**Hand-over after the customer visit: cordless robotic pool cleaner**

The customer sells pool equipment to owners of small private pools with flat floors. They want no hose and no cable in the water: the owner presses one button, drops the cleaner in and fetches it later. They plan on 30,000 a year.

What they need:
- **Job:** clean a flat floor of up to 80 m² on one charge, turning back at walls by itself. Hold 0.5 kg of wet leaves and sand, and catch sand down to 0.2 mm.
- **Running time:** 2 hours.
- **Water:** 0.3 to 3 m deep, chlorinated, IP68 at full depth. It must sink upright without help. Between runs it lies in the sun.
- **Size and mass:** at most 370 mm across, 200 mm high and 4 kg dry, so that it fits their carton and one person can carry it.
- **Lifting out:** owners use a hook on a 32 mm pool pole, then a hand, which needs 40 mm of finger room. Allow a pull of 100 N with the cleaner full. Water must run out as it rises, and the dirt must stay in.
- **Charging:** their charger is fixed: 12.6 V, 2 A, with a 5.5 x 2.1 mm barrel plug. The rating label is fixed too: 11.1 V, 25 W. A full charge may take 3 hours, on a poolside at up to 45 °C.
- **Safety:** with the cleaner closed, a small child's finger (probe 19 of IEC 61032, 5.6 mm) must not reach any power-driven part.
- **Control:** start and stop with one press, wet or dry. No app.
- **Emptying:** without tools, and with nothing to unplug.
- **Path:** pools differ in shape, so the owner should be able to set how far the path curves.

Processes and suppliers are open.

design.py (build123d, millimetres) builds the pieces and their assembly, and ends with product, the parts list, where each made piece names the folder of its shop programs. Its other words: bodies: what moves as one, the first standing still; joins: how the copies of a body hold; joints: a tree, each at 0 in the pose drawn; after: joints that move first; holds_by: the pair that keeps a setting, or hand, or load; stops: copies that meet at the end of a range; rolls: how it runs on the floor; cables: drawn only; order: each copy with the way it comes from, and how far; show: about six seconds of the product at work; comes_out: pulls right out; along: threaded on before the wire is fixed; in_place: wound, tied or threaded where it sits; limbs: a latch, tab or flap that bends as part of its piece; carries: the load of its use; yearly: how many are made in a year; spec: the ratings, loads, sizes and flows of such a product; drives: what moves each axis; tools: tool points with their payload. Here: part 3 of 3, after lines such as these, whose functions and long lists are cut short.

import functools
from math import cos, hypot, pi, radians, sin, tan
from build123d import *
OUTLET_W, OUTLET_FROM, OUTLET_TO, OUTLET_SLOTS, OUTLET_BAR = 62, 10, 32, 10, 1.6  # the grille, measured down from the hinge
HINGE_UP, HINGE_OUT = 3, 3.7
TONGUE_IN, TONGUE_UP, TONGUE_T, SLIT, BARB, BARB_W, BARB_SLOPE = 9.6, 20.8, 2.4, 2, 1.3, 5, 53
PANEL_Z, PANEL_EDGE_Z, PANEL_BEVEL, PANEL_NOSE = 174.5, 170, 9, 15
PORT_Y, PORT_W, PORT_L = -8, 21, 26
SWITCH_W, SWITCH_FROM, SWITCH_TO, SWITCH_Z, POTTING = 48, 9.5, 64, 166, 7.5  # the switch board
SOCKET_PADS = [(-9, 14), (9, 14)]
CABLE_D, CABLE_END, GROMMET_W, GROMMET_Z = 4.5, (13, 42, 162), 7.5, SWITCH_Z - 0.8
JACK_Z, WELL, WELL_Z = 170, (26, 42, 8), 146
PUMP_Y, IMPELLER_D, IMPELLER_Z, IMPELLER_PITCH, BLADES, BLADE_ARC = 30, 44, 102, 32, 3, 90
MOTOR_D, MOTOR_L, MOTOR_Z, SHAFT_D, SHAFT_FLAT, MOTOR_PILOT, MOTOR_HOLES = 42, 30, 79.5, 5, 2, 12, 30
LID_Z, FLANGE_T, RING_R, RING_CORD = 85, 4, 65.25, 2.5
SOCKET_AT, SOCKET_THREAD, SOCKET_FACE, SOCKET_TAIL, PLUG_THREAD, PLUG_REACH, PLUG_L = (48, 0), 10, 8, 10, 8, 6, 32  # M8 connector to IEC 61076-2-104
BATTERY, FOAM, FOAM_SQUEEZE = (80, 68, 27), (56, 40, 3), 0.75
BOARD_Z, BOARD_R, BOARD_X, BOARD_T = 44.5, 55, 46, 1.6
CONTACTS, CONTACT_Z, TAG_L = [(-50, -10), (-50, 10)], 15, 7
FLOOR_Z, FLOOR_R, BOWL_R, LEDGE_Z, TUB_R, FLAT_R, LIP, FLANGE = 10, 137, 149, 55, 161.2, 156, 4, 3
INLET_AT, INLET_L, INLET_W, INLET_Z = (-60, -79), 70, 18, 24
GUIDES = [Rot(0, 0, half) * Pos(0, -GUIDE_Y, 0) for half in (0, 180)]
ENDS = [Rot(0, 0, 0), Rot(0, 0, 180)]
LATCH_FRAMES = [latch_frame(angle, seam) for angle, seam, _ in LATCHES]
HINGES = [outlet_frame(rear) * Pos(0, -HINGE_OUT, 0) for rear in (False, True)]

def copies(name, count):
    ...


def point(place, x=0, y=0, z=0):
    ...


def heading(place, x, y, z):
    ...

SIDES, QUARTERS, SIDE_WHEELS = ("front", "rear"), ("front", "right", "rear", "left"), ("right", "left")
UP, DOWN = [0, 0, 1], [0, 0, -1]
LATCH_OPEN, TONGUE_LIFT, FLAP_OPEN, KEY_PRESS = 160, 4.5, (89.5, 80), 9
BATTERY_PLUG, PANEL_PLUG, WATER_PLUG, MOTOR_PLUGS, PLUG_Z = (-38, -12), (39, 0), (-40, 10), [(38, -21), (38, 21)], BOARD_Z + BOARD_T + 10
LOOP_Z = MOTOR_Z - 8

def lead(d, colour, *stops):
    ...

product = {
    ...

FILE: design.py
    # Supply: the 11.1 V 4.5 Ah pack, through its protection board and a 5 A fuse; one pump runs at a time and takes 1.9 A, 3 A at the start.
    # Motor rail: from the supply through a MOSFET switch, which a flip-flop holds on or off.
    # In that switch's gate line lies a reed switch, along the main board's rim at x -37, y 37. A magnet in the base holds it closed.
    # With the dome off it opens, which cuts the motor rail with no help from the controller and clears the flip-flop.
    # 3.3 V, 30 mA, from a regulator on the main board, for the three controllers, the flip-flop, the motion sensor, the lamp and the water contacts.
    # Charging: 12.6 V 2 A from the mains charger, which limits current and voltage, by the socket, a 3 A fuse on the switch board, the four-core panel cable,
    # a MOSFET switch and a blocking diode that keeps the socket dead in the water. A Zener diode opens that switch above 13.6 V, and so does the controller
    # when the pack is full or its thermistor (the third battery lead) is outside 0 to 45 C. A charge leaves 46 Wh, or 130 minutes at 21 W.
    # Front and rear motor: a three-phase bridge of MOSFETs each, commutated without sensors, on a three-core lead.
    # Walls: an accelerometer and gyro on the main board feels the bump (0.25 m/s lost) or that the curve has stopped, and the controller swaps the pumps.
    # Water contacts: two leads to an analogue input; dry contacts stop both pumps.
    # Button (start and stop) and lamp: the panel cable, plugged into the pod's lid. Wet or dry, each press turns the flip-flop over, and so cuts the motor rail
    # with no help from the controller, which can only switch it off.
    # The motors' leads, the socket's lead inside the pod and the panel cable each have a loop of 100 mm or more, so that the lid lifts and the pod lowers with all plugs in.
    "cables": [
        *(lead(1.8, colour, ((-BATTERY[0] / 2, BATTERY_PLUG[1] + y, 34), (-1, 0, 0)), ((-50, BATTERY_PLUG[1] + y, 43), UP), ((-50, BATTERY_PLUG[1] + y, PLUG_Z + 3), UP), ((-44, BATTERY_PLUG[1] + y, PLUG_Z + 9), (1, 0, 0)), ((BATTERY_PLUG[0], BATTERY_PLUG[1] + y, PLUG_Z + 3), DOWN), ((BATTERY_PLUG[0], BATTERY_PLUG[1] + y, BOARD_Z + BOARD_T), DOWN))
          for y, colour in ((-4, "red"), (0, "black"), (4, "yellow"))),
        *(lead(3, "black", ((0.2 - MOTOR_D / 2, PUMP_Y * end, LOOP_Z), (-1, 0, 0)), ((-31, 41 * end, LOOP_Z), (0, end, 0)), ((0, 56 * end, LOOP_Z), (1, 0, 0)), ((plug[0], 35 * end, LOOP_Z), (0, -end, 0)), ((*plug, PLUG_Z), DOWN), ((*plug, BOARD_Z + BOARD_T), DOWN))
          for end, plug in zip((-1, 1), MOTOR_PLUGS)),
        *(lead(1.2, "white", ((x, y - (TAG_L - 1) * y / abs(y), CONTACT_Z + 0.5), UP), ((x, WATER_PLUG[1] + y / 8, 48), UP), ((x, WATER_PLUG[1] + y / 8, PLUG_Z), UP), ((x + 5, WATER_PLUG[1] + y / 8, PLUG_Z + 5), (1, 0, 0)), ((WATER_PLUG[0], WATER_PLUG[1] + y / 8, PLUG_Z), DOWN), ((WATER_PLUG[0], WATER_PLUG[1] + y / 8, BOARD_Z + BOARD_T), DOWN)) for x, y in CONTACTS),
        lead(3, "grey", ((*SOCKET_AT, LID_Z - SOCKET_TAIL), DOWN), ((37, 4, 64), (-1, 0.2, 0)), ((-12, 4, 71), (-1, 0, 0)), ((-33, 11, 73), (-1, 0, 0)), ((-44, 0, 73), (0, -1, 0)), ((-33, -11, 73), (1, 0, 0)),
             ((-12, -4, 71), (1, 0, 0)), ((27, -4, 69), (1, 0, 0)), ((*PANEL_PLUG, PLUG_Z), DOWN), ((*PANEL_PLUG, BOARD_Z + BOARD_T), DOWN)),
        lead(CABLE_D, "black", ((*SOCKET_AT, LID_Z + SOCKET_FACE + PLUG_L - PLUG_REACH), UP),
             ((63, 4, 134), (1, 0.4, 0)), ((88, 17, 132), (1, 0, 0)), ((105, 0, 127), (0, -1, 0)), ((88, -17, 128), (-1, 0, 0)), ((64, -8, 133), (-1, 0.4, 0.1)),
             ((SOCKET_AT[0], -2, 148), UP), ((SOCKET_AT[0], 13, 162), (0, 1, 0)), ((SOCKET_AT[0], CABLE_END[1] - 15, 162), (0, 1, 0)), ((SOCKET_AT[0] - 15, *CABLE_END[1:]), (-1, 0, 0)), (CABLE_END, (-1, 0, 0))),
        *(lead(1.2, colour, ((x / 6, PORT_Y, JACK_Z - 13.8), DOWN), ((x / 1.6, PORT_Y + 6, 149), (x / 20, 1, 0)), ((x, y - 6, 149), (0, 1, 0)), ((x, y, 155), UP), ((x, y, SWITCH_Z), UP))
          for (x, y), colour in zip(SOCKET_PADS, ("red", "black"))),
    ],
    "order": [
        {"put": ["Base-1"]},
        {"put": copies("Ballast", 4), "from": UP, "travel": 90},
        {"put": copies("Ballast cap", 4), "from": UP, "travel": 80},
        {"put": copies("Magnet", 2), "from": UP, "travel": 80},
        {"put": copies("Inlet flap", 2), "from": UP, "travel": 80},
        {"put": copies("Flap keeper", 4)[:2], "from": UP, "travel": 80},
        {"put": copies("Drain screen", 2), "from": UP, "travel": 80},
        {"put": copies("Drain flap", 2), "from": DOWN, "travel": 15},
        {"put": copies("Flap keeper", 4)[2:], "from": DOWN, "travel": 15},
        {"put": copies("Brush", 2), "from": DOWN, "travel": 25},
        *({"put": [f"{name}-{k}"], "from": heading(end, 1, 0, 0), "travel": 60} for k, end in enumerate(ENDS, 1) for name in ("Main wheel", "Wheel pin", "Wheel screw")),
        *(step for k, place in enumerate(GUIDES, 1) for step in (
            {"group": f"guide {k}", "steps": [{"put": [f"Guide fork-{k}"]}, {"put": [f"Guide wheel-{k}"], "from": DOWN, "travel": 30}, {"put": [f"Guide pin-{k}"], "from": [1, 0, 0], "travel": 25}]},
            {"put": [f"@guide {k}"], "from": DOWN, "travel": 50})),
        *({"put": copies(name, 2), "from": UP, "travel": 60} for name in ("Friction washer", "Steering knob", "Knob screw")),
        {"group": "filter", "steps": [{"put": ["Filter mesh-1"]}, {"put": ["Filter frame-1"], "from": UP, "travel": 5}]},  # the frame is moulded onto the mesh
        {"put": ["@filter"], "from": UP, "travel": 50},
        {"group": "top", "steps": [
            {"put": ["Dome-1"]},
            {"put": copies("Outlet surround", 2), "from": UP, "travel": 90},
            *(step for k, place in enumerate(HINGES, 1) for step in (
                {"put": [f"Outlet flap-{k}"], "from": heading(place, 0, -1, 0), "travel": 90},
                *({"put": [f"Flap pin-{2 * k - (way < 0)}"], "path": [heading(place, 12 * way, 0, 0), heading(place, 0, -90, 0)]} for way in (-1, 1)))),
            {"group": "panel", "steps": [
                {"put": ["Top panel-1"]},
                {"put": ["Lamp lens-1", "Button-1", "Switch gasket-1"], "from": DOWN, "travel": 25},
                {"put": ["Switch board-1"], "from": DOWN, "travel": 15},
                {"put": copies("Switch screw", 4), "from": DOWN, "travel": 20},
                {"put": ["Cable grommet-1"], "from": DOWN, "travel": 15},
                {"put": ["Switch potting-1"], "in_place": "poured"},
                {"put": ["Port surround-1"], "from": UP, "travel": 25},
                {"put": ["Charge socket-1"], "from": UP, "travel": 25},
                {"put": ["Socket potting-1"], "in_place": "poured"},
                {"put": ["Port plug-1"], "from": UP, "travel": 30},
                {"put": ["Handle underside-1"], "from": DOWN, "travel": 15},
                {"put": copies("Handle screw", 6), "from": DOWN, "travel": 20}]},
            {"put": ["@panel"], "from": UP, "travel": 20},
            {"put": copies("Panel screw", 6), "from": DOWN, "travel": 110},
            {"put": ["Pump duct-1"], "from": DOWN, "travel": 60},
            {"put": copies("Duct screw", 4), "from": DOWN, "travel": 60},
            {"group": "pod", "steps": [
                {"put": ["Pod body-1"]},
                {"put": copies("Water contact", 2), "from": DOWN, "travel": 20},
                *({"put": copies(name, 2), "from": UP, "travel": 80} for name in ("Contact tag", "Contact nut")),
                *({"put": [name], "from": UP, "travel": 80} for name in ("Foam pad-1", "Battery pack-1", "Foam pad-2", "Main board-1")),
                {"put": copies("Board screw", 4), "from": UP, "travel": 50},
                {"put": ["Pod ring-1"], "from": UP, "travel": 10},
                {"group": "lid", "steps": [
                    {"put": ["Pod lid-1"]},
                    {"put": ["Pod socket-1"], "from": DOWN, "travel": 20},
                    {"put": [*copies("Shaft seal", 2), "Socket nut-1"], "from": UP, "travel": 20},
                    {"group": "motors", "steps": [
                        {"put": ["Motor plate-1"]},
                        *({"put": [f"Motor stator-{k}", f"Motor rotor-{k}"], "from": DOWN, "travel": 45} for k in (1, 2)),
                        {"put": copies("Motor screw", 4), "from": UP, "travel": 45}]},
                    {"put": ["@motors"], "from": DOWN, "travel": 45},
                    {"put": copies("Plate screw", 4), "from": DOWN, "travel": 45},
                    *({"put": copies(name, 2), "from": UP, "travel": 20} for name in ("Impeller", "Impeller washer", "Impeller nut"))]},
                {"put": ["@lid"], "from": UP, "travel": 40},
                {"put": copies("Lid screw", 8), "from": UP, "travel": 45}]},
            {"put": ["@pod"], "from": DOWN, "travel": 60},
            {"put": copies("Hanger screw", 4), "from": DOWN, "travel": 90},
            {"put": ["Panel plug-1"], "path": [[0, 0, 10], [45, 0, 0], [0, 0, -120]]}]},
        {"put": ["@top"], "from": UP, "travel": 90},
        *(step for k, place in enumerate(LATCH_FRAMES, 1) for step in (
            {"put": [f"Latch-{k}"], "path": [[0, 0, BARB + 0.8], heading(place, 0, -25, 0)]},  # pinned on while open and then swung shut
            {"put": [f"Latch pin-{k}"], "from": heading(place, 1, 0, 0), "travel": 80})),
    ],
    "show": [
        {"move": {"key": KEY_PRESS}, "seconds": 0.3},
        {"move": {"key": 0}, "light": True, "seconds": 0.3},
        {"move": {"rear impeller": 720, "rear flap": 70, "front inlet": 45, "rear inlet": 45}, "seconds": 0.7},
        {"move": {"rear impeller": 3600, "roll": 280}, "seconds": 1.6, "steady": True},
        {"move": {"rear flap": 0, "front impeller": 720, "front flap": 75}, "seconds": 0.7},
        {"move": {"front impeller": 3600, "roll": 0}, "seconds": 1.6, "steady": True},
        {"move": {"front flap": 0, "front inlet": 0, "rear inlet": 0}, "seconds": 0.7},
    ],
    "carries": [{"on": ["Base-1"], "newtons": 45}],  # dirt and the 4 litres that have not yet drained
    "spec": {
        "size": [330, 330, 178],
        "grams": 3200,
        "volts": 11.1, "watts": 25, "ip": 68, "run_hours": 2,
        "loads": [{"on": "Top panel-1", "newtons": 100, "way": UP, "at": [0, 140, PANEL_Z]},  # hooked out of the pool, full of water
                  {"in": "Pod body-1", "bar": 0.3}],  # the water presses from outside
        "flows": [{"of": "water", "bar": 0.05, "in": point(end, *INLET_AT, FLOOR_Z + 3), "out": point(hinge, 0, HINGE_OUT + 1, -(OUTLET_FROM + OUTLET_TO) / 2), "open": {f"{side} inlet": 45, f"{side} flap": 70}}
                  for side, end, hinge in zip(SIDES, ENDS, HINGES)],
    },
}
